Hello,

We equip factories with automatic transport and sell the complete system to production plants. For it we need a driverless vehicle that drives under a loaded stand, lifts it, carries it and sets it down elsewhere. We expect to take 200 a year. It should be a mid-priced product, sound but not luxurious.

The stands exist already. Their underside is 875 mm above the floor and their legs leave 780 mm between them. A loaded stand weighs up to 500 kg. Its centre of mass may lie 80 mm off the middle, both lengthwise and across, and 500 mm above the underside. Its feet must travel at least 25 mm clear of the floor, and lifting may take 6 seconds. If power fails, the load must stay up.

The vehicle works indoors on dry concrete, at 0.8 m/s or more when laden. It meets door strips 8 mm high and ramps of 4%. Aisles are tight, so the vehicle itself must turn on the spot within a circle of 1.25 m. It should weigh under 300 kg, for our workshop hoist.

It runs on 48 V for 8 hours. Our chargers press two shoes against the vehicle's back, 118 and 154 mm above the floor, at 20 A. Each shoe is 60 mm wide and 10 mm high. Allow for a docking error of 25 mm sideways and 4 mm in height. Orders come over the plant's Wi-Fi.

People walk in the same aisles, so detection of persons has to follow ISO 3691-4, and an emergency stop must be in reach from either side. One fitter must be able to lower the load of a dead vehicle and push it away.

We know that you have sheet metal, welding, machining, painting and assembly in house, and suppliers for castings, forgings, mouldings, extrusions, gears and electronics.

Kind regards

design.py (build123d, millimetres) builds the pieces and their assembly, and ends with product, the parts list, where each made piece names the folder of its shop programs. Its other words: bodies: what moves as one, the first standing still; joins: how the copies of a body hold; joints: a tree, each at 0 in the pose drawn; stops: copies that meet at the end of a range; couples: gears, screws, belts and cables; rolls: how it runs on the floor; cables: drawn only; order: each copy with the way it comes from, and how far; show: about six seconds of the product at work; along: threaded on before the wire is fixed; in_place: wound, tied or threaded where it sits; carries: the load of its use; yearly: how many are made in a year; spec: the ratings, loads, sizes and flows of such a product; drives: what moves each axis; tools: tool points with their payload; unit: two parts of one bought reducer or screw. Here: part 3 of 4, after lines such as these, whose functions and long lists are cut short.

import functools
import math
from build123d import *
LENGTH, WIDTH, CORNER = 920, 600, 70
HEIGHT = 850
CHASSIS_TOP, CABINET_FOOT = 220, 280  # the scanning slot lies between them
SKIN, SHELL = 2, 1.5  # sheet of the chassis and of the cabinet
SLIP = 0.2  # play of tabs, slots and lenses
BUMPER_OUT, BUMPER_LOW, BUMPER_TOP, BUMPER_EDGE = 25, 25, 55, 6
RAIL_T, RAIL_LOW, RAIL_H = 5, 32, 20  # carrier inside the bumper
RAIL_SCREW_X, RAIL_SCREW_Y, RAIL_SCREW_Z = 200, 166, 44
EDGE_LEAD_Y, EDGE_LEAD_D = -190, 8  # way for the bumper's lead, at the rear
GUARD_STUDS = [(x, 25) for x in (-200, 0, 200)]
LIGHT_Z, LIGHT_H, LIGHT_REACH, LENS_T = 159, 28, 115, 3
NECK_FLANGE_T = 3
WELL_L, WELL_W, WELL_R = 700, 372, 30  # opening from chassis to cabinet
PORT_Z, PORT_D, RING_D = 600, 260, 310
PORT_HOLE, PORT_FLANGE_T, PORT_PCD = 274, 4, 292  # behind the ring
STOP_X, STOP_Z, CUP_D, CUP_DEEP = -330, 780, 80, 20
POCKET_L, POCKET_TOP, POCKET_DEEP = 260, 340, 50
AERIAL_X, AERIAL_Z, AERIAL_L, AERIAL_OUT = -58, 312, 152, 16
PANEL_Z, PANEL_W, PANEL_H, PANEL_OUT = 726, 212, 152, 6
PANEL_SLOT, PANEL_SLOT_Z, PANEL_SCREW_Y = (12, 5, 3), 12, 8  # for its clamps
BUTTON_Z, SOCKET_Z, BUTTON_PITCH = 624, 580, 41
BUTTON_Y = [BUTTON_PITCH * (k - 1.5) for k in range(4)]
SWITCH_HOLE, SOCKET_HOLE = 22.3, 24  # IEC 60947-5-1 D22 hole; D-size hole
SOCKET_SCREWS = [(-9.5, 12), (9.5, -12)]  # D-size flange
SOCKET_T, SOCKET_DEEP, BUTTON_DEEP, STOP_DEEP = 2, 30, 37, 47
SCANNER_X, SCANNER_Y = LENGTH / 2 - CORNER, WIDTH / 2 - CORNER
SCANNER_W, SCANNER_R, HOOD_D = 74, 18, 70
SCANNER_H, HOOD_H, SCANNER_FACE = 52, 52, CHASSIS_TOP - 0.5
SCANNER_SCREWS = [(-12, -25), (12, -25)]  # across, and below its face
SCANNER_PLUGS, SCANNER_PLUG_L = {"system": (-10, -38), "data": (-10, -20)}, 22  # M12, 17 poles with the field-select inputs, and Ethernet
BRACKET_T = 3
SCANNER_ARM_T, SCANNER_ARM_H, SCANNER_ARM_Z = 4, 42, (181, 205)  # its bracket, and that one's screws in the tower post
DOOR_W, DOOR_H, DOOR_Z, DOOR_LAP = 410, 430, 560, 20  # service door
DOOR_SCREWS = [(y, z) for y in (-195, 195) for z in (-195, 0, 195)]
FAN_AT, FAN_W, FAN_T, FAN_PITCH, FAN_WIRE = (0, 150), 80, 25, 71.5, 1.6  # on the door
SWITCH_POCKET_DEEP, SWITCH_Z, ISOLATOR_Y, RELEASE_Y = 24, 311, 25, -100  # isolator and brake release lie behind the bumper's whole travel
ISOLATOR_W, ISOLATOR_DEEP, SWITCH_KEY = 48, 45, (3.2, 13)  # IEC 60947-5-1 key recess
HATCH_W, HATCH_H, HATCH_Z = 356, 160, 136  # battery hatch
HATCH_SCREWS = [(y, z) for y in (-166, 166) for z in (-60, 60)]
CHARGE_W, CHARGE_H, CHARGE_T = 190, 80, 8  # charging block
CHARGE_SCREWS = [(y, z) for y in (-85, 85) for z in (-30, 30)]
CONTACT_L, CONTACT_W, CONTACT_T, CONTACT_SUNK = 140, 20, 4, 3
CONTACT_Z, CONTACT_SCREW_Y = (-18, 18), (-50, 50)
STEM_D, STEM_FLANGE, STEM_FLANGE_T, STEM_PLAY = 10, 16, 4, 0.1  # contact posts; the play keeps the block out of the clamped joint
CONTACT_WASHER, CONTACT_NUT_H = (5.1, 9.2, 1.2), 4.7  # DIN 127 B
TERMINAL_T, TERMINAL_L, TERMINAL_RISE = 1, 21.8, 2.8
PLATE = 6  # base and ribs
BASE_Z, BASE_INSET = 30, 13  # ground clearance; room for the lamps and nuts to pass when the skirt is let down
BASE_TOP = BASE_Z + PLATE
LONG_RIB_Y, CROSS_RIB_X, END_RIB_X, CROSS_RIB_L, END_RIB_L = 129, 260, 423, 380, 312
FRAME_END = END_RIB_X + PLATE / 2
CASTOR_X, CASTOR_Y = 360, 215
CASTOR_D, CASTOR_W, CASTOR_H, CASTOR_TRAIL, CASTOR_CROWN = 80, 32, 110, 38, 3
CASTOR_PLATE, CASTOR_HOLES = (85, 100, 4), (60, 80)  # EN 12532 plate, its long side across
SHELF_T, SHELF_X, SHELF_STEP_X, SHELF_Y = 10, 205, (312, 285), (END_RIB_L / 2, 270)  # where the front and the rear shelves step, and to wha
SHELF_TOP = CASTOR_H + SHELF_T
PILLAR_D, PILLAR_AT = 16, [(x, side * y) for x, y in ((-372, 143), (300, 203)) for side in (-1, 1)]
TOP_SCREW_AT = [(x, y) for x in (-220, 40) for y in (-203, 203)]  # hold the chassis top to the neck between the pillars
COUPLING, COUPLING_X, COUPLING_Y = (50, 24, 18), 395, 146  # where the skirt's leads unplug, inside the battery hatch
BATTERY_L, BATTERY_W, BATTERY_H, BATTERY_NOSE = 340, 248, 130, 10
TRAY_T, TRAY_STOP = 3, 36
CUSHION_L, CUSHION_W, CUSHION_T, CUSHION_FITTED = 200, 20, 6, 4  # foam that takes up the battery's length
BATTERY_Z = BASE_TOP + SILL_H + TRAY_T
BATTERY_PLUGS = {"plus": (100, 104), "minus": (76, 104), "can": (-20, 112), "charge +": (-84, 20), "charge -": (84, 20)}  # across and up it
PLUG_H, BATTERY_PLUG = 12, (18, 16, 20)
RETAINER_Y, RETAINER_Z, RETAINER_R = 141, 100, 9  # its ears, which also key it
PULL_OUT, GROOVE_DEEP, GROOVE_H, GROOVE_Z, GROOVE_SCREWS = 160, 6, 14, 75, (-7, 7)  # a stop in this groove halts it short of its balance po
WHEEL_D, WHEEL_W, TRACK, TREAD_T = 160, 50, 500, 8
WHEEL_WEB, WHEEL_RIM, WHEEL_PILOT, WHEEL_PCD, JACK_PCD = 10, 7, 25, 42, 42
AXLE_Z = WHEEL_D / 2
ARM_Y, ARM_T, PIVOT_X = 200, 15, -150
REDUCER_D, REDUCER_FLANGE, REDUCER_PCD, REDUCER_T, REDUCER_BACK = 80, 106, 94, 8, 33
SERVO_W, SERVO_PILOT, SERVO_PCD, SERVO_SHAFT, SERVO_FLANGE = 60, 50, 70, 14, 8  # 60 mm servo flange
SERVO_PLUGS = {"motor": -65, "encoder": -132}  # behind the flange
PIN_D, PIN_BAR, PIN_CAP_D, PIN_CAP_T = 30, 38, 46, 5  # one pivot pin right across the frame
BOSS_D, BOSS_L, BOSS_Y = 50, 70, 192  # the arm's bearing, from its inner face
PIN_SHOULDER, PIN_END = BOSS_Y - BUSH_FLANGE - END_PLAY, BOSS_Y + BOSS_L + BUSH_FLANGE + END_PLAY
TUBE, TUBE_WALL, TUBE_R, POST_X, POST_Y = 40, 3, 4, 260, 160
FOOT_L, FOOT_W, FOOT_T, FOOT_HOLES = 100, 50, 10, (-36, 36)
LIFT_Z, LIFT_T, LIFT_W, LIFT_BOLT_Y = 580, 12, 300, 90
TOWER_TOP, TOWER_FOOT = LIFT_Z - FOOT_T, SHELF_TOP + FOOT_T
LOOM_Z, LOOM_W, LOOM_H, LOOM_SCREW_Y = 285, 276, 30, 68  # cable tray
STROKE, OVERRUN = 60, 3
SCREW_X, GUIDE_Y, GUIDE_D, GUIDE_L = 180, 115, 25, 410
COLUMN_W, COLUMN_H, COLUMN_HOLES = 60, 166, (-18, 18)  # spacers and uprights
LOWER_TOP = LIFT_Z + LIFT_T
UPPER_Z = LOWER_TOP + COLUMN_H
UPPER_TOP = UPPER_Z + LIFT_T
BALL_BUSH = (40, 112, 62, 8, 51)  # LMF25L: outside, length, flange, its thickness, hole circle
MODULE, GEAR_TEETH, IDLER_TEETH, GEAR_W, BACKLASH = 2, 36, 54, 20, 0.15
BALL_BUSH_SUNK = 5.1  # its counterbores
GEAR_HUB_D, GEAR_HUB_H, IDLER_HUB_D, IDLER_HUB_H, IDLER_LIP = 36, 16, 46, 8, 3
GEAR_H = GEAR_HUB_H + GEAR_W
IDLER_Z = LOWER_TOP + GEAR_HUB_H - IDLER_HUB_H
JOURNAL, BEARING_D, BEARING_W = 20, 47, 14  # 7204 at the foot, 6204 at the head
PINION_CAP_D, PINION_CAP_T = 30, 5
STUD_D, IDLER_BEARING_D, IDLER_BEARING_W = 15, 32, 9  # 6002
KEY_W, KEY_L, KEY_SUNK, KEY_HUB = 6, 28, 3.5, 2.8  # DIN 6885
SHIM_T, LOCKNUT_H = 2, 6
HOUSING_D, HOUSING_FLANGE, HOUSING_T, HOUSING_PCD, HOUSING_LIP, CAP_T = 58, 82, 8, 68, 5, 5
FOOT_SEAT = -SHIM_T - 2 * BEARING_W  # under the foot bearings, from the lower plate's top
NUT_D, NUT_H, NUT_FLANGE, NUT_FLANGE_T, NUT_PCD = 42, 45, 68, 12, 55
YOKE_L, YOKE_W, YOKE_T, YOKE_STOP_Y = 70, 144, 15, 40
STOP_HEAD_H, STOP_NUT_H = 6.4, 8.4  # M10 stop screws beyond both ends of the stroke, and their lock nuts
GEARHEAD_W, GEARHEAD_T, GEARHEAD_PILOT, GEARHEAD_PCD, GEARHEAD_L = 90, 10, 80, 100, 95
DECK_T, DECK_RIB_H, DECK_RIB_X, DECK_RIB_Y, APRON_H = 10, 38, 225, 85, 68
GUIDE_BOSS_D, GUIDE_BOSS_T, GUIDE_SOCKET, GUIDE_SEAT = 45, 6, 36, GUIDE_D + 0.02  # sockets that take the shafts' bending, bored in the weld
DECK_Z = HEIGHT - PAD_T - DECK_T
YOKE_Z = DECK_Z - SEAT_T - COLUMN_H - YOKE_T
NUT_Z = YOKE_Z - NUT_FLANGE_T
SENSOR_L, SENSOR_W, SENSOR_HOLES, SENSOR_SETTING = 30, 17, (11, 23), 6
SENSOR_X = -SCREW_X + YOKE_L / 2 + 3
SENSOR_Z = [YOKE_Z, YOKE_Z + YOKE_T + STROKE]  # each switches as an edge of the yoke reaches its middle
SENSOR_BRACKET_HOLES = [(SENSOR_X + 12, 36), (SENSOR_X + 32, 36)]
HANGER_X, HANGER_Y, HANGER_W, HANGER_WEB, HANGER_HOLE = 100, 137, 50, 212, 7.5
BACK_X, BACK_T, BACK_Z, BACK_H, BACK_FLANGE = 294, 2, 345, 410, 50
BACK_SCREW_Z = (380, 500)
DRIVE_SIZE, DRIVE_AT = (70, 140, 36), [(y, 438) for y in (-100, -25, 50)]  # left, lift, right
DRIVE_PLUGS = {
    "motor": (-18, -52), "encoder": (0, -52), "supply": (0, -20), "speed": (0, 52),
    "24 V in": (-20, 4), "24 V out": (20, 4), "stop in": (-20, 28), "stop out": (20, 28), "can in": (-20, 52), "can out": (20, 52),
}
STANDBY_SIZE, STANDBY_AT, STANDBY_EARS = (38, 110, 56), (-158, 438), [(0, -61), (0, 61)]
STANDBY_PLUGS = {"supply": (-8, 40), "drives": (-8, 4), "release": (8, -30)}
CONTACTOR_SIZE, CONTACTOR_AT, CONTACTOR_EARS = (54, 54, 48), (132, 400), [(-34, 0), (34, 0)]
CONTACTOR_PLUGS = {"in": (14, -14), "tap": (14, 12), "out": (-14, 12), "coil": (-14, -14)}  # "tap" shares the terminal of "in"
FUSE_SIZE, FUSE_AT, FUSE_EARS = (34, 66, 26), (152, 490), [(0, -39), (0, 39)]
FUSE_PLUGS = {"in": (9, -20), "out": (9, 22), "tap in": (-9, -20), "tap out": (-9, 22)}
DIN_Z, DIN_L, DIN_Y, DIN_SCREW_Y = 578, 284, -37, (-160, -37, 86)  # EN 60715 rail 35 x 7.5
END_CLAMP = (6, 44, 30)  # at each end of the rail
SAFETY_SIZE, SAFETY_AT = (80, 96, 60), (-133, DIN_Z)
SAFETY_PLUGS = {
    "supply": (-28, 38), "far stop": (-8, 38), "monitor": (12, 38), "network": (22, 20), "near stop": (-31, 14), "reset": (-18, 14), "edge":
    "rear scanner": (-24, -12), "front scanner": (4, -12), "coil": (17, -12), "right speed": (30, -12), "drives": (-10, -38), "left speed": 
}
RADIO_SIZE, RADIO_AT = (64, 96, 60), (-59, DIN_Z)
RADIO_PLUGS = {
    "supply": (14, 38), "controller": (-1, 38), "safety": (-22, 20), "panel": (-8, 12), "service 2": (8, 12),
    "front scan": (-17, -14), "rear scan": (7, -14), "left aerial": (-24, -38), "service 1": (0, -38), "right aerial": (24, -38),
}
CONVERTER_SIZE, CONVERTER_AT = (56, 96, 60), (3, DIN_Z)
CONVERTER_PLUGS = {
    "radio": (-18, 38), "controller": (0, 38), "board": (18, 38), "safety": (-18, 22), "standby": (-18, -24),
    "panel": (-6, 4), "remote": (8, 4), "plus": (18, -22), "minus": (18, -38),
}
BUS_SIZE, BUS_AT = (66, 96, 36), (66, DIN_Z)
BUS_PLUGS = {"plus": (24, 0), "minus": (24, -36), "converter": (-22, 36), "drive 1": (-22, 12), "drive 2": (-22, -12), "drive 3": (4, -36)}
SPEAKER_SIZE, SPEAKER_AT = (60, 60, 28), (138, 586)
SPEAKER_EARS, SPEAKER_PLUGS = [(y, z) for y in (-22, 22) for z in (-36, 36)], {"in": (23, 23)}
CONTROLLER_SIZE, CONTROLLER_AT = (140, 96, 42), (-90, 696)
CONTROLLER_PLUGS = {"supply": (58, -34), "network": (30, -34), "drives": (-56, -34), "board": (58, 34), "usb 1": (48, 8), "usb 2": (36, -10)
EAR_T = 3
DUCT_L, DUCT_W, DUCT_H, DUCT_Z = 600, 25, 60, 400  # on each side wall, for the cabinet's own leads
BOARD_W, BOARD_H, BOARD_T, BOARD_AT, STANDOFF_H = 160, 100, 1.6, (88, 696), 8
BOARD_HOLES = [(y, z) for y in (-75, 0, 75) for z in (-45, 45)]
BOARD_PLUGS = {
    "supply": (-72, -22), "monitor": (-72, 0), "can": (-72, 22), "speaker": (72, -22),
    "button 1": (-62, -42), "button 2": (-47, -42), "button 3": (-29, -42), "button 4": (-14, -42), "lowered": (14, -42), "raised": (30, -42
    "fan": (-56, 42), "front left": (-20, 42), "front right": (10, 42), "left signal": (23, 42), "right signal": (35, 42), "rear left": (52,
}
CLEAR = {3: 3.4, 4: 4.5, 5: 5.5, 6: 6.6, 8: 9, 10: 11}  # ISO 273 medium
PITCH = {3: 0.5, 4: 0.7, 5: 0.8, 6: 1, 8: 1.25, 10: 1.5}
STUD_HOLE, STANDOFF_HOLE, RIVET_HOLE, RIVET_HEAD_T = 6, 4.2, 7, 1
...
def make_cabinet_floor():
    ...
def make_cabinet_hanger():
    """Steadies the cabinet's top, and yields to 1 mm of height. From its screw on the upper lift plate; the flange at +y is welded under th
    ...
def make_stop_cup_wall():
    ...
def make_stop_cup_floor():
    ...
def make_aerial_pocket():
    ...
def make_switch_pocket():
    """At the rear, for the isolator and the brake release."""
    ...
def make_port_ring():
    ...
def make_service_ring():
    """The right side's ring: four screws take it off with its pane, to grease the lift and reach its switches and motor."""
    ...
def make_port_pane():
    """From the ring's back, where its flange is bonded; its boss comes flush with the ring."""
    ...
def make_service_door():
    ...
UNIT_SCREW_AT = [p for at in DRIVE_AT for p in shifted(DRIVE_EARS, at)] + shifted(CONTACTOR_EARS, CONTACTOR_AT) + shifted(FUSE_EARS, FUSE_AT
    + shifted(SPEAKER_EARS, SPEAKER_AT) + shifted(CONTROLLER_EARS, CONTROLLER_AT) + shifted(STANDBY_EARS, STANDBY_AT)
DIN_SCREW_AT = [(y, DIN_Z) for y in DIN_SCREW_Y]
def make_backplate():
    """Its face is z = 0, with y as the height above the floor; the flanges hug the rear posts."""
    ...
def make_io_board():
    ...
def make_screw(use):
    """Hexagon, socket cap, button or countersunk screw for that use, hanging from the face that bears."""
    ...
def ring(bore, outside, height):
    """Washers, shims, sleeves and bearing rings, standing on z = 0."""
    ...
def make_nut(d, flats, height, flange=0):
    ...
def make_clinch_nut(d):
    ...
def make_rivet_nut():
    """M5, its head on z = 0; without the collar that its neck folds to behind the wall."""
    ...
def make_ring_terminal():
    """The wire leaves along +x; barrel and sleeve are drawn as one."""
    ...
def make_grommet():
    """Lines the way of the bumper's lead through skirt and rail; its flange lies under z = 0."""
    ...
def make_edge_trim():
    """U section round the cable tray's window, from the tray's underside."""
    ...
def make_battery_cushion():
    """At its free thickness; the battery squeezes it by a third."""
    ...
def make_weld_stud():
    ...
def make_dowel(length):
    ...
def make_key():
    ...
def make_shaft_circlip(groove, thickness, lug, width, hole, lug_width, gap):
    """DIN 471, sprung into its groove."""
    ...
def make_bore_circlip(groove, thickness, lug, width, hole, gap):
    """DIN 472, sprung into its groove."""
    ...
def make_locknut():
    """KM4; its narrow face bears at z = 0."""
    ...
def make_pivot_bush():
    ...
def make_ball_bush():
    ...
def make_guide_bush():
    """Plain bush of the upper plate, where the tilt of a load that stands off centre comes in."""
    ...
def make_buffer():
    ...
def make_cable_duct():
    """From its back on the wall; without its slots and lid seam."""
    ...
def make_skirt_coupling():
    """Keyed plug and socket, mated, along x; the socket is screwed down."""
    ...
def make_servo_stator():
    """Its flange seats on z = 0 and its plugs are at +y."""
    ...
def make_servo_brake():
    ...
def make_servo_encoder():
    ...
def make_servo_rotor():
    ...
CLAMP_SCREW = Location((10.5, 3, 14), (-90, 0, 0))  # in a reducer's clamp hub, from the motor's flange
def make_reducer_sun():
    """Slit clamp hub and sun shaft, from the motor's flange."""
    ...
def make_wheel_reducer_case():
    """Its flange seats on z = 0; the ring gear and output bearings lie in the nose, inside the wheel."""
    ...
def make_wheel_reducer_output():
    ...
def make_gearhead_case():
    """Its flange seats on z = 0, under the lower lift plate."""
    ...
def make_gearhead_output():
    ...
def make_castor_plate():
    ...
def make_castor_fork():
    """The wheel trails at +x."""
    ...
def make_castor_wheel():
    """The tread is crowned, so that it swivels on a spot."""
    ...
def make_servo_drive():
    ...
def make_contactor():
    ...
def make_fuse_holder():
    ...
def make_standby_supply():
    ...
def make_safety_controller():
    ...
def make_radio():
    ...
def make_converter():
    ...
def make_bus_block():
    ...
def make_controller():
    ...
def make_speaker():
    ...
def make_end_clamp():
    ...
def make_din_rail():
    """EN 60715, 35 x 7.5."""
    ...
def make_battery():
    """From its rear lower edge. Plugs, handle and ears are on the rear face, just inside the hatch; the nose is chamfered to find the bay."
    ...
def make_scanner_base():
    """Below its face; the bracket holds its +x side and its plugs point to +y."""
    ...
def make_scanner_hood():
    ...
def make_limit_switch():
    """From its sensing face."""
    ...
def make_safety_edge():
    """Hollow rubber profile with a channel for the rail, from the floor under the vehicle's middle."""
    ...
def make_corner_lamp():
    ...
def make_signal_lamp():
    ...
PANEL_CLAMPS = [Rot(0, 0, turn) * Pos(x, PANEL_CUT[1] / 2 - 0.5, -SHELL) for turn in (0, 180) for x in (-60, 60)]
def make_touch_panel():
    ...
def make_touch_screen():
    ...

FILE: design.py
def make_panel_clamp():
    """Hooks into a slot in the panel's side at y = 0; its screw bears on the shell at z = 0."""
    with BuildPart() as clamp:
        with Locations((0, 0, -PANEL_SLOT_Z)):
            Box(14, 13, 8, align=(Align.CENTER, Align.MIN, Align.CENTER))
            Box(*PANEL_SLOT, align=(Align.CENTER, Align.MAX, Align.CENTER))
        with Locations((0, PANEL_SCREW_Y)):
            Hole(4 / 2)
    return clamp.part


def make_button_body():
    with BuildPart() as body:
        revolve(half_section((0, 0.5), (8.6, 0.5), (8.6, 2.2), (12.5, 2.2, 1.2), (12.5, 0), (11, 0), (11, -16), (10, -16), (10, -BUTTON_DEEP), (0, -BUTTON_DEEP)), Axis.Z)
    return body.part


def make_button_cap():
    with BuildPart() as cap:
        revolve(half_section((0, 0.5), (8.5, 0.5), (8.5, 2.5, 0.3), (5.5, 2.5), (5, 2), (0, 2)), Axis.Z)  # a lit ring round its dished middle
    return cap.part


def make_service_socket():
    with BuildPart() as socket:
        with BuildSketch():
            RectangleRounded(26, 31, 3.5)  # D-size flange
            with Locations(*SOCKET_SCREWS):
                Circle(CLEAR[3] / 2, mode=Mode.SUBTRACT)
        extrude(amount=SOCKET_T)
        Cylinder(SOCKET_HOLE / 2 - 0.2, SOCKET_DEEP, align=HIGH)
        with Locations((0, 0, SOCKET_T)):
            Box(13, 13, 12, align=HIGH, mode=Mode.SUBTRACT)
    return socket.part


def make_socket_insert():
    """The metal shell in a service socket's mouth."""
    with BuildPart() as insert:
        with BuildSketch(Plane.XY.offset(SOCKET_T)):
            Rectangle(13, 13)
            with GridLocations(0, 6, 1, 2):
                Rectangle(11, 4.4, mode=Mode.SUBTRACT)
        extrude(amount=-12)
    return insert.part


def make_stop_body():
    """Seats on its yellow collar, 1 thick."""
    with BuildPart() as body:
        revolve(half_section((0, 13), (14, 13, 1.5), (14, 1), (11, 1), (11, -14), (0, -14)), Axis.Z)
    return body.part


def make_stop_head():
    with BuildPart() as head:
        revolve(half_section((0, 13), (9, 13), (9, 18), (15, 18, 1), (15, 30), (0, 30)), Axis.Z)
        fillet(head.edges().group_by(Axis.Z)[-1].filter_by(GeomType.CIRCLE), 4)
        with Locations((0, 0, 30)):  # the dish in its face
            Cone(5, 8, 1.5, align=HIGH, mode=Mode.SUBTRACT)
    return head.part


def make_stop_contacts():
    with BuildPart() as contacts:
        with Locations((0, 0, -14)):
            Box(30, 30, 6, align=HIGH)
            with GridLocations(10, 0, 2, 1):
                Box(9.7, 38, STOP_DEEP - 14, align=HIGH)
    return contacts.part


def make_isolator_body():
    with BuildPart() as body:
        with Locations((0, 0, -SHELL)):
            Box(ISOLATOR_W, ISOLATOR_W, ISOLATOR_DEEP - SHELL, align=HIGH)
            Cylinder(11, SHELL + 6, align=LOW)
            Box(SWITCH_KEY[0] - SLIP, SWITCH_KEY[1] - SLIP, SHELL, align=(Align.CENTER, Align.MIN, Align.MIN))
    return body.part


def make_isolator_knob():
    """The operating head, which screws onto the switch's neck."""
    with BuildPart() as knob:
        Cylinder(22, 10, align=LOW)
        Box(44, 10, 23, align=LOW)
        Cylinder(22, 23, align=LOW, mode=Mode.INTERSECT)
        Cylinder(11, 6, align=LOW, mode=Mode.SUBTRACT)
    return knob.part


def make_release_knob():
    with BuildPart() as knob:
        revolve(half_section((0, 9), (15, 9, 1.5), (15, 0), (11, 0), (11, -14), (0, -14)), Axis.Z)
        Box(SWITCH_KEY[0] - SLIP, SWITCH_KEY[1] - SLIP, SHELL, align=(Align.CENTER, Align.MIN, Align.MAX))
        with BuildSketch(Plane.XY.offset(9)):
            RectangleRounded(8, 26, 3.5)
        extrude(amount=14, taper=3)
    return knob.part


def make_aerial():
    """Swivel Wi-Fi aerial on its bulkhead socket, folded along +x."""
    with BuildPart() as aerial:
        Cylinder(6 / 2, 9, align=HIGH)
        Cylinder(6.5, AERIAL_OUT - 5, align=LOW)
        Cylinder(4.5, AERIAL_OUT + 4, align=LOW)
        with Locations(Location((0, 0, AERIAL_OUT), (0, 90, 0))):
            Cylinder(5.5, 24, align=LOW)
        with BuildSketch(Plane.XY.offset(AERIAL_OUT)) as blade:
            Polygon((22, -7), (AERIAL_L, -11), (AERIAL_L, 11), (22, 7), align=None)
            fillet(blade.vertices().group_by(Axis.X)[-1], 9)
        extrude(amount=6, both=True)
    return aerial.part


def make_fan():
    with BuildPart() as fan:
        with BuildSketch():
            RectangleRounded(FAN_W, FAN_W, 4)
            Circle(FAN_W / 2 - 2, mode=Mode.SUBTRACT)
            with GridLocations(FAN_PITCH, FAN_PITCH, 2, 2):
                Circle(4.3 / 2, mode=Mode.SUBTRACT)
        extrude(amount=-FAN_T)
        with PolarLocations(0, 2, angular_range=180):
            Box(FAN_W - 2, 4, 3, align=HIGH)
        Cylinder(17, FAN_T - 1, align=HIGH)
        with PolarLocations(26, 7):
            with Locations(Location((0, 0, -14), (40, 0, 0))):
                Box(20, 20, 1.2)
    return fan.part


def make_fan_guard():
    """Rings and spokes of wire, drawn square and in one plane."""
    reach = FAN_PITCH / math.sqrt(2)
    with BuildPart() as guard:
        with BuildSketch():
            for r in range(38, 9, -7):
                Circle(r + FAN_WIRE / 2)
                Circle(r - FAN_WIRE / 2, mode=Mode.SUBTRACT)
            with PolarLocations(reach, 4, 45):
                Rectangle(reach - 10, FAN_WIRE, align=(Align.MAX, Align.CENTER))
                Circle(CLEAR[4] / 2 + FAN_WIRE)
                Circle(CLEAR[4] / 2, mode=Mode.SUBTRACT)
        extrude(amount=-FAN_WIRE)
    return guard.part


# ================================================================ places
HALF_TURN = (Location(), Rot(0, 0, 180))
FLIP = Rot(180, 0, 0)
ON_EDGE = Rot(90, 0, 0)  # a flat piece stood up along x, its thickness toward -y
ACROSS = Plane.YZ.location  # a flat piece stood up along y, its thickness toward +x
FLANKS = (NEAR.location, FAR.location)
AXLES = [Plane((0, side * ARM_Y, AXLE_Z), x_dir=(-side, 0, 0), z_dir=(0, side, 0)).location for side in SIDES]  # left, right
SERVOS = [axle * Pos(0, 0, -REDUCER_BACK) for axle in AXLES] + [Location((0, 0, LIFT_Z - GEARHEAD_L), (0, 0, -90))]  # left, right, lift
WHEELS = [axle * Pos(0, 0, TRACK / 2 - ARM_Y) for axle in AXLES]
PIVOTS = [Pos(PIVOT_X, 0, AXLE_Z) * Rot(-90 * side, 0, 0) for side in SIDES]
CASTORS = [Pos(x, y, CASTOR_H) for x, y in corners(CASTOR_X, CASTOR_Y)]
SCANNERS = [turn * Pos(-SCANNER_X, -SCANNER_Y, SCANNER_FACE) for turn in HALF_TURN]
SCANNER_MOUNTS = [turn * Pos(-POST_X, -POST_SIDE, z) * ON_EDGE for turn in HALF_TURN for z in SCANNER_ARM_Z]
LUGS = [Location((x, y, SKIRT_Z), (0, 0, 180 * (y < 0))) for x, y in SIDE_LUG_AT] + [Location((x, y, SKIRT_Z), (0, 0, 90 if x < 0 else -90)) for x, y in END_LUG_AT]
RAIL_SCREWS = [face.location * Pos(side * u, RAIL_SCREW_Z, 0) for face, u in ((NEAR, RAIL_SCREW_X), (FAR, RAIL_SCREW_X), (FRONT, RAIL_SCREW_Y), (REAR, RAIL_SCREW_Y)) for side in SIDES]
BACK_SCREWS = [Pos(POST_X, side * POST_SIDE, z) * Rot(-90 * side, 0, 0) for side in SIDES for z in BACK_SCREW_Z]
LIGHTS = [Location((x, y, LIGHT_Z), (0, 0, angle)) for (x, y), angle in zip(corners(SCANNER_X, SCANNER_Y), (180, 90, 270, 0))]
SIGNALS = [flank * Pos(0, LIGHT_Z, -SKIN) for flank in FLANKS]
GUARDS = [flank * Pos(0, BUMPER_TOP, 0) for flank in FLANKS]
PORTS = [flank * Pos(0, PORT_Z, 0) for flank in FLANKS]
STOPS = [flank * Pos(STOP_X, STOP_Z, -CUP_DEEP) for flank in FLANKS]
AERIALS = [flank * Pos(AERIAL_X, AERIAL_Z, -POCKET_DEEP) for flank in FLANKS]
BUTTONS = [FRONT.location * Pos(y, BUTTON_Z, 0) for y in BUTTON_Y]
SOCKETS = [FRONT.location * Pos(y, SOCKET_Z, 0) for y in BUTTON_Y]
PANEL = FRONT.location * Pos(0, PANEL_Z, 0)
HATCH = REAR.location * Pos(0, HATCH_Z, 0)
LUG_FACE = SKIN - STEM_PLAY - STEM_FLANGE_T  # of the contact posts, from the skirt's face
TERMINALS = [HATCH * Location((y, z, LUG_FACE), (0, 0, 180 * (y < 0))) * FLIP for y, z in zip(CONTACT_SCREW_Y, CONTACT_Z[::-1])]  # plus, minus
CONTACT_SEATS = [place * Pos(0, 0, TERMINAL_T) for place in TERMINALS] + [HATCH * Pos(y, z, LUG_FACE) * FLIP for y, z in zip(CONTACT_SCREW_Y, CONTACT_Z)]
DOOR = REAR.location * Pos(0, DOOR_Z, 0)
ISOLATOR, RELEASE = (REAR.location * Pos(y, SWITCH_Z, -SWITCH_POCKET_DEEP) for y in (ISOLATOR_Y, RELEASE_Y))
BACK = Plane.YZ.offset(BACK_X).location
BATTERY = Pos(FRAME_END, 0, BATTERY_Z)
BATTERY_STOP = Pos(FRAME_END, -RETAINER_Y, GROOVE_Z) * ACROSS
LIFT_SCREWS = [Pos(x, y, LOWER_TOP) for x, y in SCREW_AT]
IDLERS = [Location((x, y, IDLER_Z), (0, 0, 180 / IDLER_TEETH)) for x, y in IDLER_AT]
FOOT_BEARINGS = [screw * Pos(0, 0, FOOT_SEAT + k * BEARING_W) for screw in LIFT_SCREWS for k in range(2)]
IDLER_BEARINGS = [idler * Pos(0, 0, IDLER_LIP + k * IDLER_BEARING_W) for idler in IDLERS for k in range(2)]
BALL_BUSHES = [Pos(x, y, LOWER_TOP) for x, y in GUIDE_AT]
GUIDE_BUSHES = [Pos(x, y, UPPER_TOP) for x, y in GUIDE_AT]


def on(places, points, z=0):
    """Each point of a pattern on each place, at that height."""
    places = places if isinstance(places, (list, tuple)) else [places]
    return [place * Pos(x, y, z) for place in places for x, y in points]


def level(points, z):
    return on(Location(), points, z)


def raised(places, z):
    return on(places, [(0, 0)], z)


def flipped(places):
    return [place * FLIP for place in places]


def set_at(places, piece):
    return [place * piece for place in places]

if __name__ == "__main__":
    flange_nut, stud, clinch_nut = make_nut(4, 7, 4.6, flange=10), make_weld_stud(), make_clinch_nut(5)
    column_holes, upper_stops, lower_stops = [(x, 0) for x in COLUMN_HOLES], corners(SCREW_X, YOKE_STOP_Y), corners(DECK_RIB_X, DECK_RIB_Y)
    couplings = [(COUPLING_X, side * COUPLING_Y) for side in SIDES]
    assembly = Compound(children=[
        Pos(0, 0, BASE_Z) * make_base_plate(),  # Base plate-1
        *set_at([Pos(0, side * LONG_RIB_Y + PLATE / 2, BASE_TOP) * ON_EDGE for side in SIDES], make_long_rib()),  # Long rib
        *set_at([Pos(side * CROSS_RIB_X - PLATE / 2, 0, BASE_TOP) * ACROSS for side in SIDES], make_cross_rib()),  # Cross rib
        *set_at([Pos(side * END_RIB_X - PLATE / 2, 0, BASE_TOP) * ACROSS for side in SIDES], make_end_rib()),  # End rib
        *set_at([Location((0, 0, CASTOR_H + SHELF_T / 2), turn) for turn in ((0, 0, 180), (0, 180, 0))], make_front_shelf()),  # Front shelf
        *set_at([Location((0, 0, CASTOR_H + SHELF_T / 2), turn) for turn in ((180, 0, 0), (0, 0, 0))], make_castor_shelf()),  # Castor shelf
        PIVOTS[0] * make_pivot_pin(),  # Pivot pin-1
        *set_at(level(BUFFER_AT, BASE_TOP), make_buffer()),  # Buffer
        *set_at(level(couplings, SHELF_TOP), make_skirt_coupling()),  # Skirt coupling
        *set_at(level(couplings, SHELF_TOP + COUPLING[2]), make_screw("Coupling screw")),  # Coupling screw
        *set_at(level(PILLAR_AT, SHELF_TOP), make_cover_pillar()),  # Cover pillar
        BATTERY * make_battery_tray(),  # Battery tray-1
        *set_at(CASTORS, make_castor_plate()),  # Castor plate
        *set_at(CASTORS, make_castor_fork()),  # Castor fork
        *set_at(CASTORS, make_castor_wheel()),  # Castor wheel
        *set_at(flipped(on(CASTORS, corners(CASTOR_HOLES[0] / 2, CASTOR_HOLES[1] / 2), -CASTOR_PLATE[2])), make_screw("Castor screw")),  # Castor screw

        *set_at([Pos(0, side * (ARM_Y + ARM_T / 2), AXLE_Z) * ON_EDGE for side in SIDES], make_suspension_arm()),  # Suspension arm
        *set_at(CASTORS[:2], make_castor_pad()),  # Castor pad
        *set_at(raised(PIVOTS, BOSS_Y), make_pivot_boss()),  # Pivot boss
        *set_at([pivot * end for pivot in PIVOTS for end in (Pos(0, 0, BOSS_Y) * FLIP, Pos(0, 0, BOSS_Y + BOSS_L))], make_pivot_bush()),  # Pivot bush
        *set_at(raised(PIVOTS, PIN_END), make_pin_cap()),  # Pin cap
        *set_at(raised(PIVOTS, PIN_END + PIN_CAP_T), make_screw("Pin screw")),  # Pin screw
        *set_at(AXLES, make_wheel_reducer_case()),  # Wheel reducer case
        *set_at(AXLES, make_wheel_reducer_output()),  # Wheel reducer output
        *set_at(SERVOS[:2], make_reducer_sun()),  # Wheel reducer sun
        *set_at(flipped(on(AXLES, around(REDUCER_PCD, 8, 22.5), -REDUCER_T)), make_screw("Reducer screw")),  # Reducer screw
        *set_at(SERVOS, make_servo_stator()),  # Servo stator
        *set_at(SERVOS, make_servo_rotor()),  # Servo rotor
        *set_at(SERVOS, make_servo_brake()),  # Servo brake
        *set_at(SERVOS, make_servo_encoder()),  # Servo encoder
        *set_at(flipped(on(SERVOS, around(SERVO_PCD, 4), -SERVO_FLANGE)), make_screw("Servo screw")),  # Servo screw
        *set_at([servo * CLAMP_SCREW for servo in SERVOS], make_screw("Clamp hub screw")),  # Clamp hub screw
        *set_at(WHEELS, make_wheel_hub()),  # Wheel hub
        *set_at(WHEELS, make_wheel_tread()),  # Wheel tread
        *set_at(on(WHEELS, around(WHEEL_PCD, 8, 22.5), WHEEL_W / 2), make_screw("Wheel screw")),  # Wheel screw

        *set_at(HALF_TURN, make_scanner_bracket()),  # Scanner bracket
        *set_at(raised(SCANNER_MOUNTS, SCANNER_ARM_T), make_screw("Scanner bracket screw")),  # Scanner bracket screw
        *set_at(SCANNERS, make_scanner_base()),  # Scanner base
        *set_at(SCANNERS, make_scanner_hood()),  # Scanner hood
        *set_at(on([scanner * ACROSS for scanner in SCANNERS], SCANNER_SCREWS, SCANNER_W / 2 + SCANNER_ARM_T), make_screw("Scanner screw")),  # Scanner screw
        BATTERY * Pos(-BATTERY_L - CUSHION_FITTED, 0, TRAY_STOP - CUSHION_W / 2 - 4) * ACROSS * make_battery_cushion(),  # Battery cushion-1
        BATTERY * make_battery(),  # Battery-1
        BATTERY_STOP * make_battery_stop(),  # Battery stop-1
        *set_at(on(ACROSS, [(side * RETAINER_Y, RETAINER_Z) for side in SIDES], FRAME_END + TRAY_T) + on(BATTERY_STOP, [(0, z) for z in GROOVE_SCREWS], TRAY_T), make_screw("Retainer screw")),  # Retainer screw

        *set_at([Location((x, y, (TOWER_FOOT + TOWER_TOP) / 2), (0, 0, 180 * (y < 0))) for x, y in corners(POST_X, POST_Y)], make_tower_post()),  # Tower post
        *set_at([Pos(0, side * POST_Y, TOWER_TOP - TUBE / 2) * ACROSS for side in SIDES], make_tower_long_rail()),  # Tower long rail
        *set_at([Location((side * POST_X, 0, z - TUBE / 2), (turn, 0, 0)) for z, turn in ((LOOM_Z - RIVET_HEAD_T, 90), (TOWER_TOP, -90)) for side in SIDES], make_tower_cross_rail()),  # Tower cross rail
        *set_at(level(corners(POST_X, POST_Y), SHELF_TOP), make_tower_foot()),  # Tower foot
        *set_at(level(around(2 * POST_X, 2, 180), TOWER_TOP), make_tower_pad()),  # Tower pad
        *set_at(on(level(corners(POST_X, POST_Y), TOWER_FOOT), [(x, 0) for x in FOOT_HOLES]), make_screw("Tower screw")),  # Tower screw
        *set_at(raised(level(corners(POST_X, LOOM_SCREW_Y), LOOM_Z) + BACK_SCREWS + SCANNER_MOUNTS, -RIVET_HEAD_T), make_rivet_nut()),  # Rivet nut
        Pos(0, 0, LOOM_Z) * make_loom_tray(),  # Loom tray-1
        Pos(0, 0, LOOM_Z) * make_edge_trim(),  # Edge trim-1
        *set_at(level(corners(POST_X, LOOM_SCREW_Y), LOOM_Z + SHELL), make_screw("Loom tray screw")),  # Loom tray screw

        Pos(0, 0, LIFT_Z) * make_lower_lift_plate(),  # Lower lift plate-1
        Pos(0, 0, UPPER_Z) * make_upper_lift_plate(),  # Upper lift plate-1
        *set_at(level(corners(POST_X, LIFT_BOLT_Y), LOWER_TOP), make_screw("Lift plate screw")),  # Lift plate screw
        *set_at(raised(SPACER_PLACES, LOWER_TOP), make_lift_column()),  # Lift spacer
        *set_at(raised(SPACER_PLACES, LOWER_TOP - 8) + raised(SPACER_PLACES, UPPER_Z - 8) + level(UPRIGHT_AT, YOKE_Z + YOKE_T - 8), make_dowel(16)),  # Lift dowel
        *set_at(flipped(on(SPACER_PLACES, column_holes, LIFT_Z)) + on(SPACER_PLACES, column_holes, UPPER_TOP), make_screw("Spacer screw")),  # Spacer screw
        *set_at(flipped(BALL_BUSHES), make_ball_bush()),  # Ball bush
        *set_at(flipped(GUIDE_BUSHES), make_guide_bush()),  # Guide bush
        *set_at(on(BALL_BUSHES + GUIDE_BUSHES, around(BALL_BUSH[4], 4), BALL_BUSH[3] - BALL_BUSH_SUNK), make_screw("Ball bush screw")),  # Ball bush screw
        Location((0, 0, LIFT_Z), (0, 0, -90)) * make_gearhead_case(),  # Gearhead case-1
        Pos(0, 0, LIFT_Z) * make_gearhead_output(),  # Gearhead output-1
        SERVOS[2] * make_reducer_sun(),  # Gearhead sun-1
        *set_at(flipped(level(around(GEARHEAD_PCD, 4), LIFT_Z - GEARHEAD_T)), make_screw("Gearhead screw")),  # Gearhead screw
        *set_at(LIFT_SCREWS + [Pos(0, 0, LOWER_TOP)], make_drive_gear()),  # Drive gear
        *set_at([place * Pos(JOURNAL / 2 - KEY_SUNK, 0, GEAR_H / 2) * Rot(0, 90, 0) for place in LIFT_SCREWS + [Pos(0, 0, LOWER_TOP)]], make_key()),  # Key
        Pos(0, 0, LOWER_TOP + GEAR_H) * make_pinion_cap(),  # Pinion cap-1
        Pos(0, 0, LOWER_TOP + GEAR_H + PINION_CAP_T) * make_screw("Pinion screw"),  # Pinion screw-1
        *set_at(level(IDLER_AT, LOWER_TOP), make_idler_stud()),  # Idler stud
        *set_at(level(IDLER_AT, LIFT_Z - 2), ring(8.4, 24, 2)),  # Stud washer
        *set_at(flipped(level(IDLER_AT, LIFT_Z - 2)), make_screw("Stud screw")),  # Stud screw
        *set_at(IDLERS, make_idler_gear()),  # Idler gear
        *set_at(IDLER_BEARINGS, ring(STUD_D, 20.4, IDLER_BEARING_W)),  # Idler bearing inner ring
        *set_at(IDLER_BEARINGS, ring(21, IDLER_BEARING_D, IDLER_BEARING_W)),  # Idler bearing outer ring
        *set_at(raised(IDLER_BEARINGS[1::2], IDLER_BEARING_W), make_shaft_circlip(14.3, 1, 3.6, 2.2, 1.7, 3.4, 3.3)),  # Stud circlip
        *set_at(raised(IDLER_BEARINGS[1::2], IDLER_BEARING_W), make_bore_circlip(33.7, 1.2, 5.4, 3.2, 2.5, 6.6)),  # Idler circlip
        *set_at(LIFT_SCREWS, make_lift_screw()),  # Lift screw
        *set_at(LIFT_SCREWS, make_bearing_housing()),  # Bearing housing
        *set_at(raised(LIFT_SCREWS, HOUSING_T), make_bearing_cap()),  # Bearing cap
        *set_at(flipped(on(LIFT_SCREWS, around(HOUSING_PCD, 4), -LIFT_T)), make_screw("Housing screw")),  # Housing screw
        *set_at(raised(LIFT_SCREWS, -SHIM_T), ring(JOURNAL + 0.1, 28, SHIM_T)),  # Shim ring
        *set_at(FOOT_BEARINGS, ring(JOURNAL, 30, BEARING_W)),  # Foot bearing inner ring
        *set_at(FOOT_BEARINGS, ring(30.6, BEARING_D, BEARING_W)),  # Foot bearing outer ring
        *set_at(raised(LIFT_SCREWS, FOOT_SEAT), make_locknut()),  # Bearing lock nut
        *set_at(raised(LIFT_SCREWS, COLUMN_H), ring(JOURNAL, 28.6, BEARING_W)),  # Head bearing inner ring
        *set_at(raised(LIFT_SCREWS, COLUMN_H), ring(29.2, BEARING_D, BEARING_W)),  # Head bearing outer ring
        *set_at(raised(LIFT_SCREWS, COLUMN_H + BEARING_W), make_shaft_circlip(19, 1.2, 4, 2.6, 2, 4, 3.6)),  # Head circlip
        *set_at(level(SCREW_AT, NUT_Z), make_lift_nut()),  # Lift nut
        *set_at(level(SCREW_AT, YOKE_Z), make_yoke()),  # Yoke
        *set_at(on(level(SCREW_AT, YOKE_Z + YOKE_T), around(NUT_PCD, 4)), ring(6.4, 12, WASHER_T)),  # Yoke washer
        *set_at(on(level(SCREW_AT, YOKE_Z + YOKE_T), around(NUT_PCD, 4), WASHER_T), make_screw("Yoke screw")),  # Yoke screw
        *set_at(level(UPRIGHT_AT, YOKE_Z + YOKE_T), make_lift_column()),  # Upright
        *set_at(flipped(on(level(UPRIGHT_AT, YOKE_Z), column_holes)), make_screw("Upright screw")),  # Upright screw
        *set_at(raised(level(upper_stops, UPPER_Z - STROKE) + level(lower_stops, DECK_Z - DECK_RIB_H), -OVERRUN - STOP_HEAD_H), make_screw("Lift stop screw")),  # Lift stop screw
        *set_at(level(upper_stops, YOKE_Z + YOKE_T) + level(lower_stops, UPPER_TOP), make_nut(10, 16, STOP_NUT_H)),  # Lift stop nut
        Pos(SENSOR_X, 0, UPPER_Z) * make_sensor_bracket(),  # Sensor bracket-1
        *set_at(flipped(level(SENSOR_BRACKET_HOLES, UPPER_Z - BRACKET_T)), make_screw("Sensor bracket screw")),  # Sensor bracket screw
        *set_at([Pos(SENSOR_X, 0, z) for z in SENSOR_Z], make_limit_switch()),  # Limit switch
        *set_at(on(ON_EDGE, [(SENSOR_X + x, z) for z in SENSOR_Z for x in SENSOR_HOLES], SENSOR_W / 2), make_screw("Sensor screw")),  # Sensor screw
        *set_at(flipped(on(ON_EDGE, [(SENSOR_X + x, z) for z in SENSOR_Z for x in SENSOR_HOLES], -SENSOR_W / 2 - BRACKET_T)), make_nut(3, 5.5, 2.4)),  # Sensor nut

        Pos(0, 0, DECK_Z) * make_deck_plate(),  # Deck plate-1
        *set_at([Pos(0, side * DECK_RIB_Y, DECK_Z) * ON_EDGE for side in SIDES], make_deck_long_rib()),  # Deck long rib
        *set_at([Pos(side * DECK_RIB_X, 0, DECK_Z) * ACROSS for side in SIDES], make_deck_cross_rib()),  # Deck cross rib
        Pos(0, 0, DECK_Z + DECK_T) * make_deck_apron(),  # Deck apron-1
        Pos(0, 0, DECK_Z + DECK_T) * make_deck_pad(),  # Deck pad-1
        *set_at(flipped(level(UPRIGHT_AT, DECK_Z)), make_upright_seat()),  # Upright seat
        *set_at(level(GUIDE_AT, DECK_Z), make_guide_boss()),  # Guide boss
        *set_at(level(GUIDE_AT, DECK_Z - GUIDE_BOSS_T), make_guide_shaft()),  # Guide shaft
        *set_at(level(DECK_SCREW_AT, DECK_Z + DECK_T), make_screw("Deck screw")),  # Deck screw
        *set_at(level(GUIDE_AT, DECK_Z), make_screw("Guide screw")),  # Guide screw

        Location() * make_chassis_skirt(),  # Chassis skirt-1
        *set_at(LUGS, make_skirt_lug()),  # Skirt lug
        *set_at(flipped(LUGS), ring(6.4, 17, HEAVY_WASHER_T)),  # Skirt washer
        *set_at(raised(flipped(LUGS), HEAVY_WASHER_T), make_screw("Skirt screw")),  # Skirt screw
        *set_at(flipped(raised(RAIL_SCREWS, -SKIN) + on(HATCH, HATCH_SCREWS, -SKIN)), clinch_nut),  # Skirt nut
        Pos(0, 0, CHASSIS_TOP - SKIN) * make_chassis_top(),  # Chassis top-1
        Pos(0, 0, CHASSIS_TOP - SKIN) * make_chassis_lip(),  # Chassis lip-1
        Pos(0, 0, CHASSIS_TOP) * make_neck_flange(),  # Neck flange-1
        *set_at(raised(HALF_TURN, CHASSIS_TOP + NECK_FLANGE_T), make_neck_wall()),  # Neck wall
        *set_at(level(PILLAR_AT, CHASSIS_TOP + NECK_FLANGE_T), make_screw("Neck screw")),  # Neck screw
        *set_at(flipped(level(TOP_SCREW_AT, CHASSIS_TOP - SKIN)), clinch_nut),  # Top nut
        *set_at(level(TOP_SCREW_AT, CHASSIS_TOP + NECK_FLANGE_T), make_screw("Top screw")),  # Top screw
        *set_at(GUARDS, make_side_guard()),  # Side guard
        *set_at(flipped(on(GUARDS, GUARD_STUDS)), stud),  # Guard stud
        *set_at(flipped(on(GUARDS, GUARD_STUDS, -SKIN)), flange_nut),  # Guard nut
        *set_at(LIGHTS, make_corner_lens()),  # Corner lens
        *set_at(LIGHTS, make_corner_lamp()),  # Corner lamp
        *set_at([Pos(x, y, LIGHT_Z) * ON_EDGE for y in (SKIN - WIDTH / 2, WIDTH / 2) for x in CHEVRON_X], make_chevron_lens()),  # Chevron lens
        *set_at(SIGNALS, make_signal_lamp()),  # Signal lamp
        *set_at(HALF_TURN, make_bumper_rail()),  # Bumper rail
        *set_at(raised(RAIL_SCREWS, RAIL_T), make_screw("Rail screw")),  # Rail screw
        Location() * make_safety_edge(),  # Safety edge-1
        REAR.location * Pos(EDGE_LEAD_Y, RAIL_SCREW_Z, -SKIN) * make_grommet(),  # Grommet-1
        HATCH * make_battery_hatch(),  # Battery hatch-1
        *set_at(on(HATCH, HATCH_SCREWS, SKIN), make_screw("Hatch screw")),  # Hatch screw
        HATCH * Pos(0, 0, SKIN) * make_charging_block(),  # Charging block-1
        *set_at(flipped(on(HATCH, CHARGE_SCREWS)), make_screw("Charging block screw")),  # Charging block screw
        *set_at(on(HATCH, [(0, z) for z in CONTACT_Z], SKIN + CHARGE_T - CONTACT_SUNK), make_charging_contact()),  # Charging contact
        *set_at(on(HATCH, CONTACT_AT, SKIN + CHARGE_T - CONTACT_SUNK + CONTACT_T), make_screw("Contact screw")),  # Contact screw
        *set_at(on(HATCH, CONTACT_AT, LUG_FACE), make_contact_post()),  # Contact post
        *set_at(CONTACT_SEATS, ring(*CONTACT_WASHER)),  # Contact washer
        *set_at(raised(CONTACT_SEATS, CONTACT_WASHER[2]), make_nut(5, 8, CONTACT_NUT_H)),  # Contact nut
        *set_at(TERMINALS, make_ring_terminal()),  # Ring terminal

        BACK * make_backplate(),  # Backplate-1
        *set_at(raised(BACK_SCREWS, BACK_T), make_screw("Backplate screw")),  # Backplate screw
        *set_at(flipped(on(BACK, UNIT_SCREW_AT + DIN_SCREW_AT, -BACK_T)), make_clinch_nut(4)),  # Backplate nut
        *set_at(on(BACK, DRIVE_AT), make_servo_drive()),  # Servo drive
        BACK * Pos(CONTACTOR_AT) * make_contactor(),  # Contactor-1
        BACK * Pos(FUSE_AT) * make_fuse_holder(),  # Fuse holder-1
        BACK * Pos(STANDBY_AT) * make_standby_supply(),  # Standby supply-1
        BACK * Pos(SPEAKER_AT) * make_speaker(),  # Speaker-1
        BACK * Pos(CONTROLLER_AT) * make_controller(),  # Controller-1
        *set_at(on(BACK, UNIT_SCREW_AT, EAR_T), make_screw("Unit screw")),  # Unit screw
        BACK * Pos(DIN_Y, DIN_Z) * make_din_rail(),  # DIN rail-1
        *set_at(on(BACK, DIN_SCREW_AT, 1), make_screw("DIN rail screw")),  # DIN rail screw
        BACK * Pos(SAFETY_AT) * make_safety_controller(),  # Safety controller-1
        BACK * Pos(RADIO_AT) * make_radio(),  # Radio-1
        BACK * Pos(CONVERTER_AT) * make_converter(),  # Converter-1
        BACK * Pos(BUS_AT) * make_bus_block(),  # Bus block-1
        *set_at(on(BACK, [(at[0] + side * (size[0] + END_CLAMP[0]) / 2, DIN_Z) for side, at, size in ((-1, SAFETY_AT, SAFETY_SIZE), (1, BUS_AT, BUS_SIZE))]), make_end_clamp()),  # End clamp
        *set_at(on(BACK, shifted(BOARD_HOLES, BOARD_AT), -BACK_T), ring(3, STANDOFF_HOLE, STANDOFF_H)),  # Standoff
        BACK * Pos(*BOARD_AT, STANDOFF_H - BACK_T) * make_io_board(),  # IO board-1
        *set_at(on(BACK, shifted(BOARD_HOLES, BOARD_AT), STANDOFF_H - BACK_T + BOARD_T), make_screw("Board screw")),  # Board screw

        Location() * make_cabinet_shell(),  # Cabinet shell-1
        Pos(0, 0, HEIGHT - SKIN) * make_cabinet_rim(),  # Cabinet rim-1
        Pos(0, 0, CABINET_FOOT) * make_cabinet_floor(),  # Cabinet floor-1
        *set_at([Location((x, y, UPPER_TOP), (0, 0, 180 * (y < 0))) for x, y in corners(HANGER_X, HANGER_Y)], make_cabinet_hanger()),  # Cabinet hanger
        *set_at(level(corners(HANGER_X, HANGER_Y), UPPER_TOP + BRACKET_T), ring(6.4, 18, WASHER_T)),  # Hanger washer
        *set_at(level(corners(HANGER_X, HANGER_Y), UPPER_TOP + BRACKET_T + WASHER_T), make_screw("Hanger screw")),  # Hanger screw
        *set_at(STOPS, make_stop_cup_wall()),  # Stop cup wall
        *set_at(raised(STOPS, -SKIN), make_stop_cup_floor()),  # Stop cup floor
        *set_at(STOPS, ring(SWITCH_HOLE, 42, 1)),  # Stop collar
        *set_at(STOPS, make_stop_body()),  # Stop body
        *set_at(STOPS, make_stop_head()),  # Stop head
        *set_at(flipped(raised(STOPS, -SKIN)), make_nut(22, 27, 6)),  # Stop nut
        *set_at(STOPS, make_stop_contacts()),  # Stop contacts
        *set_at(on(FLANKS, [(0, SHELL_Z)], -POCKET_DEEP), make_aerial_pocket()),  # Aerial pocket
        REAR.location * Pos(0, SHELL_Z, -SWITCH_POCKET_DEEP) * make_switch_pocket(),  # Switch pocket-1
        *set_at(on(FLANKS, [(0, DUCT_Z)], -SHELL), make_cable_duct()),  # Cable duct
        *set_at(AERIALS, make_aerial()),  # Aerial
        *set_at(flipped(raised(AERIALS, -SHELL)), make_nut(6, 9, 2)),  # Aerial nut
        PORTS[0] * make_port_ring(),  # Port ring-1
        PORTS[1] * make_service_ring(),  # Service ring-1
        *set_at(PORTS, make_port_pane()),  # Port pane
        *set_at(flipped(on(PORTS[0], around(PORT_PCD, 4))), stud),  # Port stud
        *set_at(flipped(on(PORTS[0], around(PORT_PCD, 4), -SHELL)), flange_nut),  # Port nut
        *set_at(on(PORTS[1], around(PORT_PCD, 4), SKIN), make_screw("Port screw")),  # Port screw
        PANEL * make_touch_panel(),  # Touch panel-1
        PANEL * Pos(0, 0, PANEL_OUT - 2) * make_touch_screen(),  # Touch screen-1
        *set_at([PANEL * clamp for clamp in PANEL_CLAMPS], make_panel_clamp()),  # Panel clamp

        *set_at(flipped(on([PANEL * clamp for clamp in PANEL_CLAMPS], [(0, PANEL_SCREW_Y)], -SCREWS["Panel screw"][2])), make_screw("Panel screw")),  # Panel screw
        BUTTONS[0] * make_button_body(),  # Power button body-1
        BUTTONS[0] * Pos(0, 0, -SHELL) * FLIP * make_nut(22, 25, 3),  # Power button nut-1
        *set_at(BUTTONS[1:], make_button_body()),  # Button body
        *set_at(flipped(raised(BUTTONS[1:], -SHELL)), make_nut(22, 25, 3)),  # Button nut
        BUTTONS[0] * make_button_cap(),  # Power button-1
        BUTTONS[1] * make_button_cap(),  # Reset button-1
        BUTTONS[2] * make_button_cap(),  # Start button-1
        BUTTONS[3] * make_button_cap(),  # Pause button-1
        *set_at(SOCKETS, make_service_socket()),  # Service socket
        *set_at(SOCKETS, make_socket_insert()),  # Socket insert
        *set_at(on(SOCKETS, SOCKET_SCREWS, SOCKET_T), make_screw("Socket screw")),  # Socket screw
        *set_at(flipped(on(SOCKETS, SOCKET_SCREWS, -SHELL)), make_nut(3, 5.5, 2.4)),  # Socket nut
        ISOLATOR * make_isolator_body(),  # Isolator body-1
        ISOLATOR * make_isolator_knob(),  # Isolator knob-1
        RELEASE * make_release_knob(),  # Brake release knob-1
        RELEASE * Pos(0, 0, -SHELL) * FLIP * make_nut(22, 27, 6),  # Brake release nut-1
        RELEASE * make_stop_contacts(),  # Brake release contacts-1
        DOOR * make_service_door(),  # Service door-1
        *set_at(flipped(on(DOOR, DOOR_SCREWS, -SHELL) + on(PORTS[1], around(PORT_PCD, 4), -SHELL)), clinch_nut),  # Cabinet nut
        *set_at(on(DOOR, DOOR_SCREWS, SHELL), make_screw("Door screw")),  # Door screw
        DOOR * Pos(FAN_AT) * make_fan(),  # Fan-1
        DOOR * Pos(*FAN_AT, -FAN_T) * make_fan_guard(),  # Fan guard-1
        *set_at(on(DOOR * Pos(FAN_AT), corners(FAN_PITCH / 2, FAN_PITCH / 2), SHELL), make_screw("Fan screw")),  # Fan screw
        *set_at(flipped(on(DOOR * Pos(FAN_AT), corners(FAN_PITCH / 2, FAN_PITCH / 2), -FAN_T - FAN_WIRE)), make_nut(4, 7, 3.2)),  # Fan nut
    ])


# ================================================================ product
ORANGE, DARK, PALE = "#e04300 paint", "#414141 paint", "#f1f1f1 paint"
STEEL, SHEET = "mild steel S235", "steel DC01"
UP, DOWN, AFT, FORE = (0, 0, 1), (0, 0, -1), (1, 0, 0), (-1, 0, 0)
HANDS, ENDS = ("left", "right"), ("front", "rear")


def made(name, material, finish, folder=None, **more):
    return {name: {"folder": folder or name.lower().replace(" ", "_"), "material": material, "finish": finish, **more}}


def unit(title, *parts):
    """The pieces of one bought unit, each as (name, material, finish, grams, threads ...)."""
    return {name: {"bought": title, "material": material, "finish": finish, "grams": grams, **({"threads": threads} if threads else {})}
            for name, material, finish, grams, *threads in parts}


def standard(title, *names):
    return {name: {"bought": title} for name in names}


def thread(d, start, end, at=(0, 0), male=False, pitch=None):
    return {"male": male, "d": d, "pitch": pitch or PITCH[d], "from": [*at, start], "to": [*at, end]}


def tapped(d, points, start, end):
    return [thread(d, start, end, at) for at in points]


def n(name, count, which=0):
    """Names of one set of copies: the first count of them, or the next set, and so on."""
    return [f"{name}-{which * count + k + 1}" for k in range(count)]


def one(which, *names):
    return [f"{name}-{which + 1}" for name in names]


def pairs(how, first, second):
    """Joins of each copy in first to its share of second."""
    return [[a, second[k * len(second) // len(first)], how] for k, a in enumerate(first)]


def put(way, travel, *sets, **more):
    names = [name for some in sets for name in ([some] if isinstance(some, str) else some)]
    return {"put": names, "from": list(way), "travel": travel, **more}


def lead_in(moves, *sets):
    """A step whose way bends: straight moves from its place outward."""
    return {"put": put(UP, 0, *sets)["put"], "path": [list(move) for move in moves]}


def group(name, first, *steps):
    return {"group": name, "steps": [{"put": [first] if isinstance(first, str) else first}, *steps]}


def hinge(name, on_body, at, axis, **more):
    return {"name": name, "type": "hinge", "on": on_body, "moves": name, "at": list(at), "axis": list(axis), **more}


def cable(d, colour, *path, end_on="frame"):
    """A cable along straight runs between corners, with bends of three and a half diameters; its last bend and its end may ride on another body."""
    path = [Vector(p) for p in path]
    ways = [(b - a).normalized() for a, b in zip(path, path[1:])]
    points = [(path[0], ways[0])]
    for corner, before, after in zip(path[1:], ways, ways[1:]):
        if (reach := 3.5 * d * math.tan(math.radians(before.get_angle(after)) / 2)) > 0.5:
            points += [(corner - before * reach, before), (corner + after * reach, after)]
    points.append((path[-1], ways[-1]))
    bodies = ["frame"] * (len(points) - 3) + [end_on] * 3
    return {"d": d, "finish": f"{colour} rubber", "through": [[body, list(p), list(way)] for body, (p, way) in zip(bodies, points)]}


def plugs_of(at, depth, plugs):
    return {name: (BACK_X + depth + PLUG_H, at[0] + y, at[1] + z) for name, (y, z) in plugs.items()}


DRIVES = [plugs_of(at, DRIVE_SIZE[2], DRIVE_PLUGS) for at in DRIVE_AT]
CONTACTOR = plugs_of(CONTACTOR_AT, CONTACTOR_SIZE[2], CONTACTOR_PLUGS)
FUSE = plugs_of(FUSE_AT, FUSE_SIZE[2], FUSE_PLUGS)
SAFETY = plugs_of(SAFETY_AT, SAFETY_SIZE[2], SAFETY_PLUGS)
STANDBY = plugs_of(STANDBY_AT, STANDBY_SIZE[2], STANDBY_PLUGS)
RADIO = plugs_of(RADIO_AT, RADIO_SIZE[2], RADIO_PLUGS)
CONVERTER = plugs_of(CONVERTER_AT, CONVERTER_SIZE[2], CONVERTER_PLUGS)
BUS = plugs_of(BUS_AT, BUS_SIZE[2], BUS_PLUGS)
SPEAKER = plugs_of(SPEAKER_AT, SPEAKER_SIZE[2], SPEAKER_PLUGS)
CONTROLLER = plugs_of(CONTROLLER_AT, CONTROLLER_SIZE[2], CONTROLLER_PLUGS)
BOARD = plugs_of(BOARD_AT, STANDOFF_H - BACK_T + BOARD_T - 5, BOARD_PLUGS)
PACK = {name: (FRAME_END + BATTERY_PLUG[2] - 8, y, BATTERY_Z + z) for name, (y, z) in BATTERY_PLUGS.items()}
LANE_Z = [LOOM_Z + z for z in (8, 17, 26, 40)]  # layers in the loom tray
LOOM_X, HARNESS_X = 412, (420, 428, 436)  # the frame's leads stand out no further than the first; the cabinet's own lie behind them
CABINET_SHIFT = 40  # aft, once it is off its tabs: its floor's opening then passes the frame's leads
UNDER_Z, COUPLING_Z = CHASSIS_TOP - 16, SHELF_TOP + COUPLING[2] / 2  # runs under the chassis top, and into the skirt's couplings
LOOP_Z = (232, 165)  # slack loops over the wheel motors
SKIRT_LEAD = SKIN + 3  # from the skirt's face to the leads that are clipped along its inside


def patch(d, colour, start, end, x):
    """From plug to plug on the backplate, standing out to x."""
    return cable(d, colour, start, (x, *start[1:]), (x, *end[1:]), end)


def loom(d, colour, start, x, layer, turn_x, then_z, *rest, **more):
    """From a plug out to x, down to its layer, forward along its own lane to turn_x, up or down to then_z, and on."""
    y, z = start[1], LANE_Z[layer]
    return cable(d, colour, start, (x, y, start[2]), (x, y, z), (turn_x, y, z), (turn_x, y, then_z), *rest, **more)


def wheel_cable(d, colour, which, plug, turn_x, loop_x):
    """Down through the tray's window, then in a free loop forward and back, which follows the arm."""
    start, y = DRIVES[2 * which][plug], SIDES[which] * (ARM_Y - REDUCER_BACK + SERVO_PLUGS[plug])
    high, low = LOOP_Z
    return loom(d, colour, start, 374, 0, turn_x, high, (loop_x, start[1], high), (loop_x, y, low), (0, y, low), (0, y, AXLE_Z + SERVO_W / 2 + PLUG_H), end_on=f"{HANDS[which]} arm")


def lift_cable(d, colour, plug, turn_x):
    y, z = DRIVES[1][plug][1], LIFT_Z - GEARHEAD_L + SERVO_PLUGS[plug]
    return cable(d, colour, DRIVES[1][plug], (374, y, DRIVES[1][plug][2]), (374, y, LANE_Z[0]), (turn_x, y, LANE_Z[0]), (turn_x, 0, z), (SERVO_W / 2 + PLUG_H, 0, z))


def drop(d, colour, start, x, layer, turn_x, y, z, *rest):
    """From a plug out to x, down to its layer, forward to turn_x, over to y and down through the neck to z, and on."""
    if abs(y - start[1]) < 7 * d:
        return cable(d, colour, start, (x, *start[1:]), (x, start[1], LANE_Z[layer]), (turn_x, y, LANE_Z[layer]), (turn_x, y, z), *rest)
    return cable(d, colour, start, (x, *start[1:]), (x, start[1], LANE_Z[layer]), (turn_x, start[1], LANE_Z[layer]), (turn_x, y, LANE_Z[layer]), (turn_x, y, z), *rest)


def battery_cable(d, colour, plug, x, end):
    """Up from its plug, forward over the pack, and up through the neck to the backplate."""
    start, y, well = PACK[plug], PACK[plug][1], WELL_L / 2 - 12
    return cable(d, colour, (*start[:2], start[2] + BATTERY_PLUG[1] / 2), (*start[:2], UNDER_Z), (well, y, UNDER_Z), (well, y, 245), (x, end[1], BACK_Z - 5), (x, *end[1:]), end)


def charge_cable(colour, plug, z):
    """In a loop, which lets the hatch come away far enough to pull the plug."""
    x, y, low = PACK[plug]
    side, back = math.copysign(1, y), LENGTH / 2 + LUG_FACE - TERMINAL_RISE
    return cable(5, colour, (x, y + side * BATTERY_PLUG[0] / 2, low), (x + 4, side * 120, low), (x + 8, side * 120, HATCH_Z + z), (back, side * 90, HATCH_Z + z), (back, side * (CONTACT_SCREW_Y[1] + TERMINAL_L), HATCH_Z + z))


def scanner_plug(name, side):
    u, z = SCANNER_PLUGS[name]
    return side * (SCANNER_X - u), side * (SCANNER_Y - SCANNER_W / 2 - SCANNER_PLUG_L), SCANNER_FACE + z


def front_scanner_cable(d, colour, start, plug, turn_x):
    end = scanner_plug(plug, -1)
    return loom(d, colour, start, LOOM_X, 0, turn_x, end[2], (end[0], start[1], end[2]), end)


def rear_scanner_cable(d, colour, start, plug, turn_x, y):
    end = scanner_plug(plug, 1)
    return drop(d, colour, start, LOOM_X, 3, turn_x, y, end[2], (end[0], y, end[2]), end)


def coupling_cable(colour, start, layer, turn_x, y, rise=0):
    """The frame's side of a lead that goes on to the skirt."""
    return drop(4, colour, start, LOOM_X, layer, turn_x, y, COUPLING_Z + rise, (COUPLING_X - COUPLING[0] / 2, y, COUPLING_Z + rise))
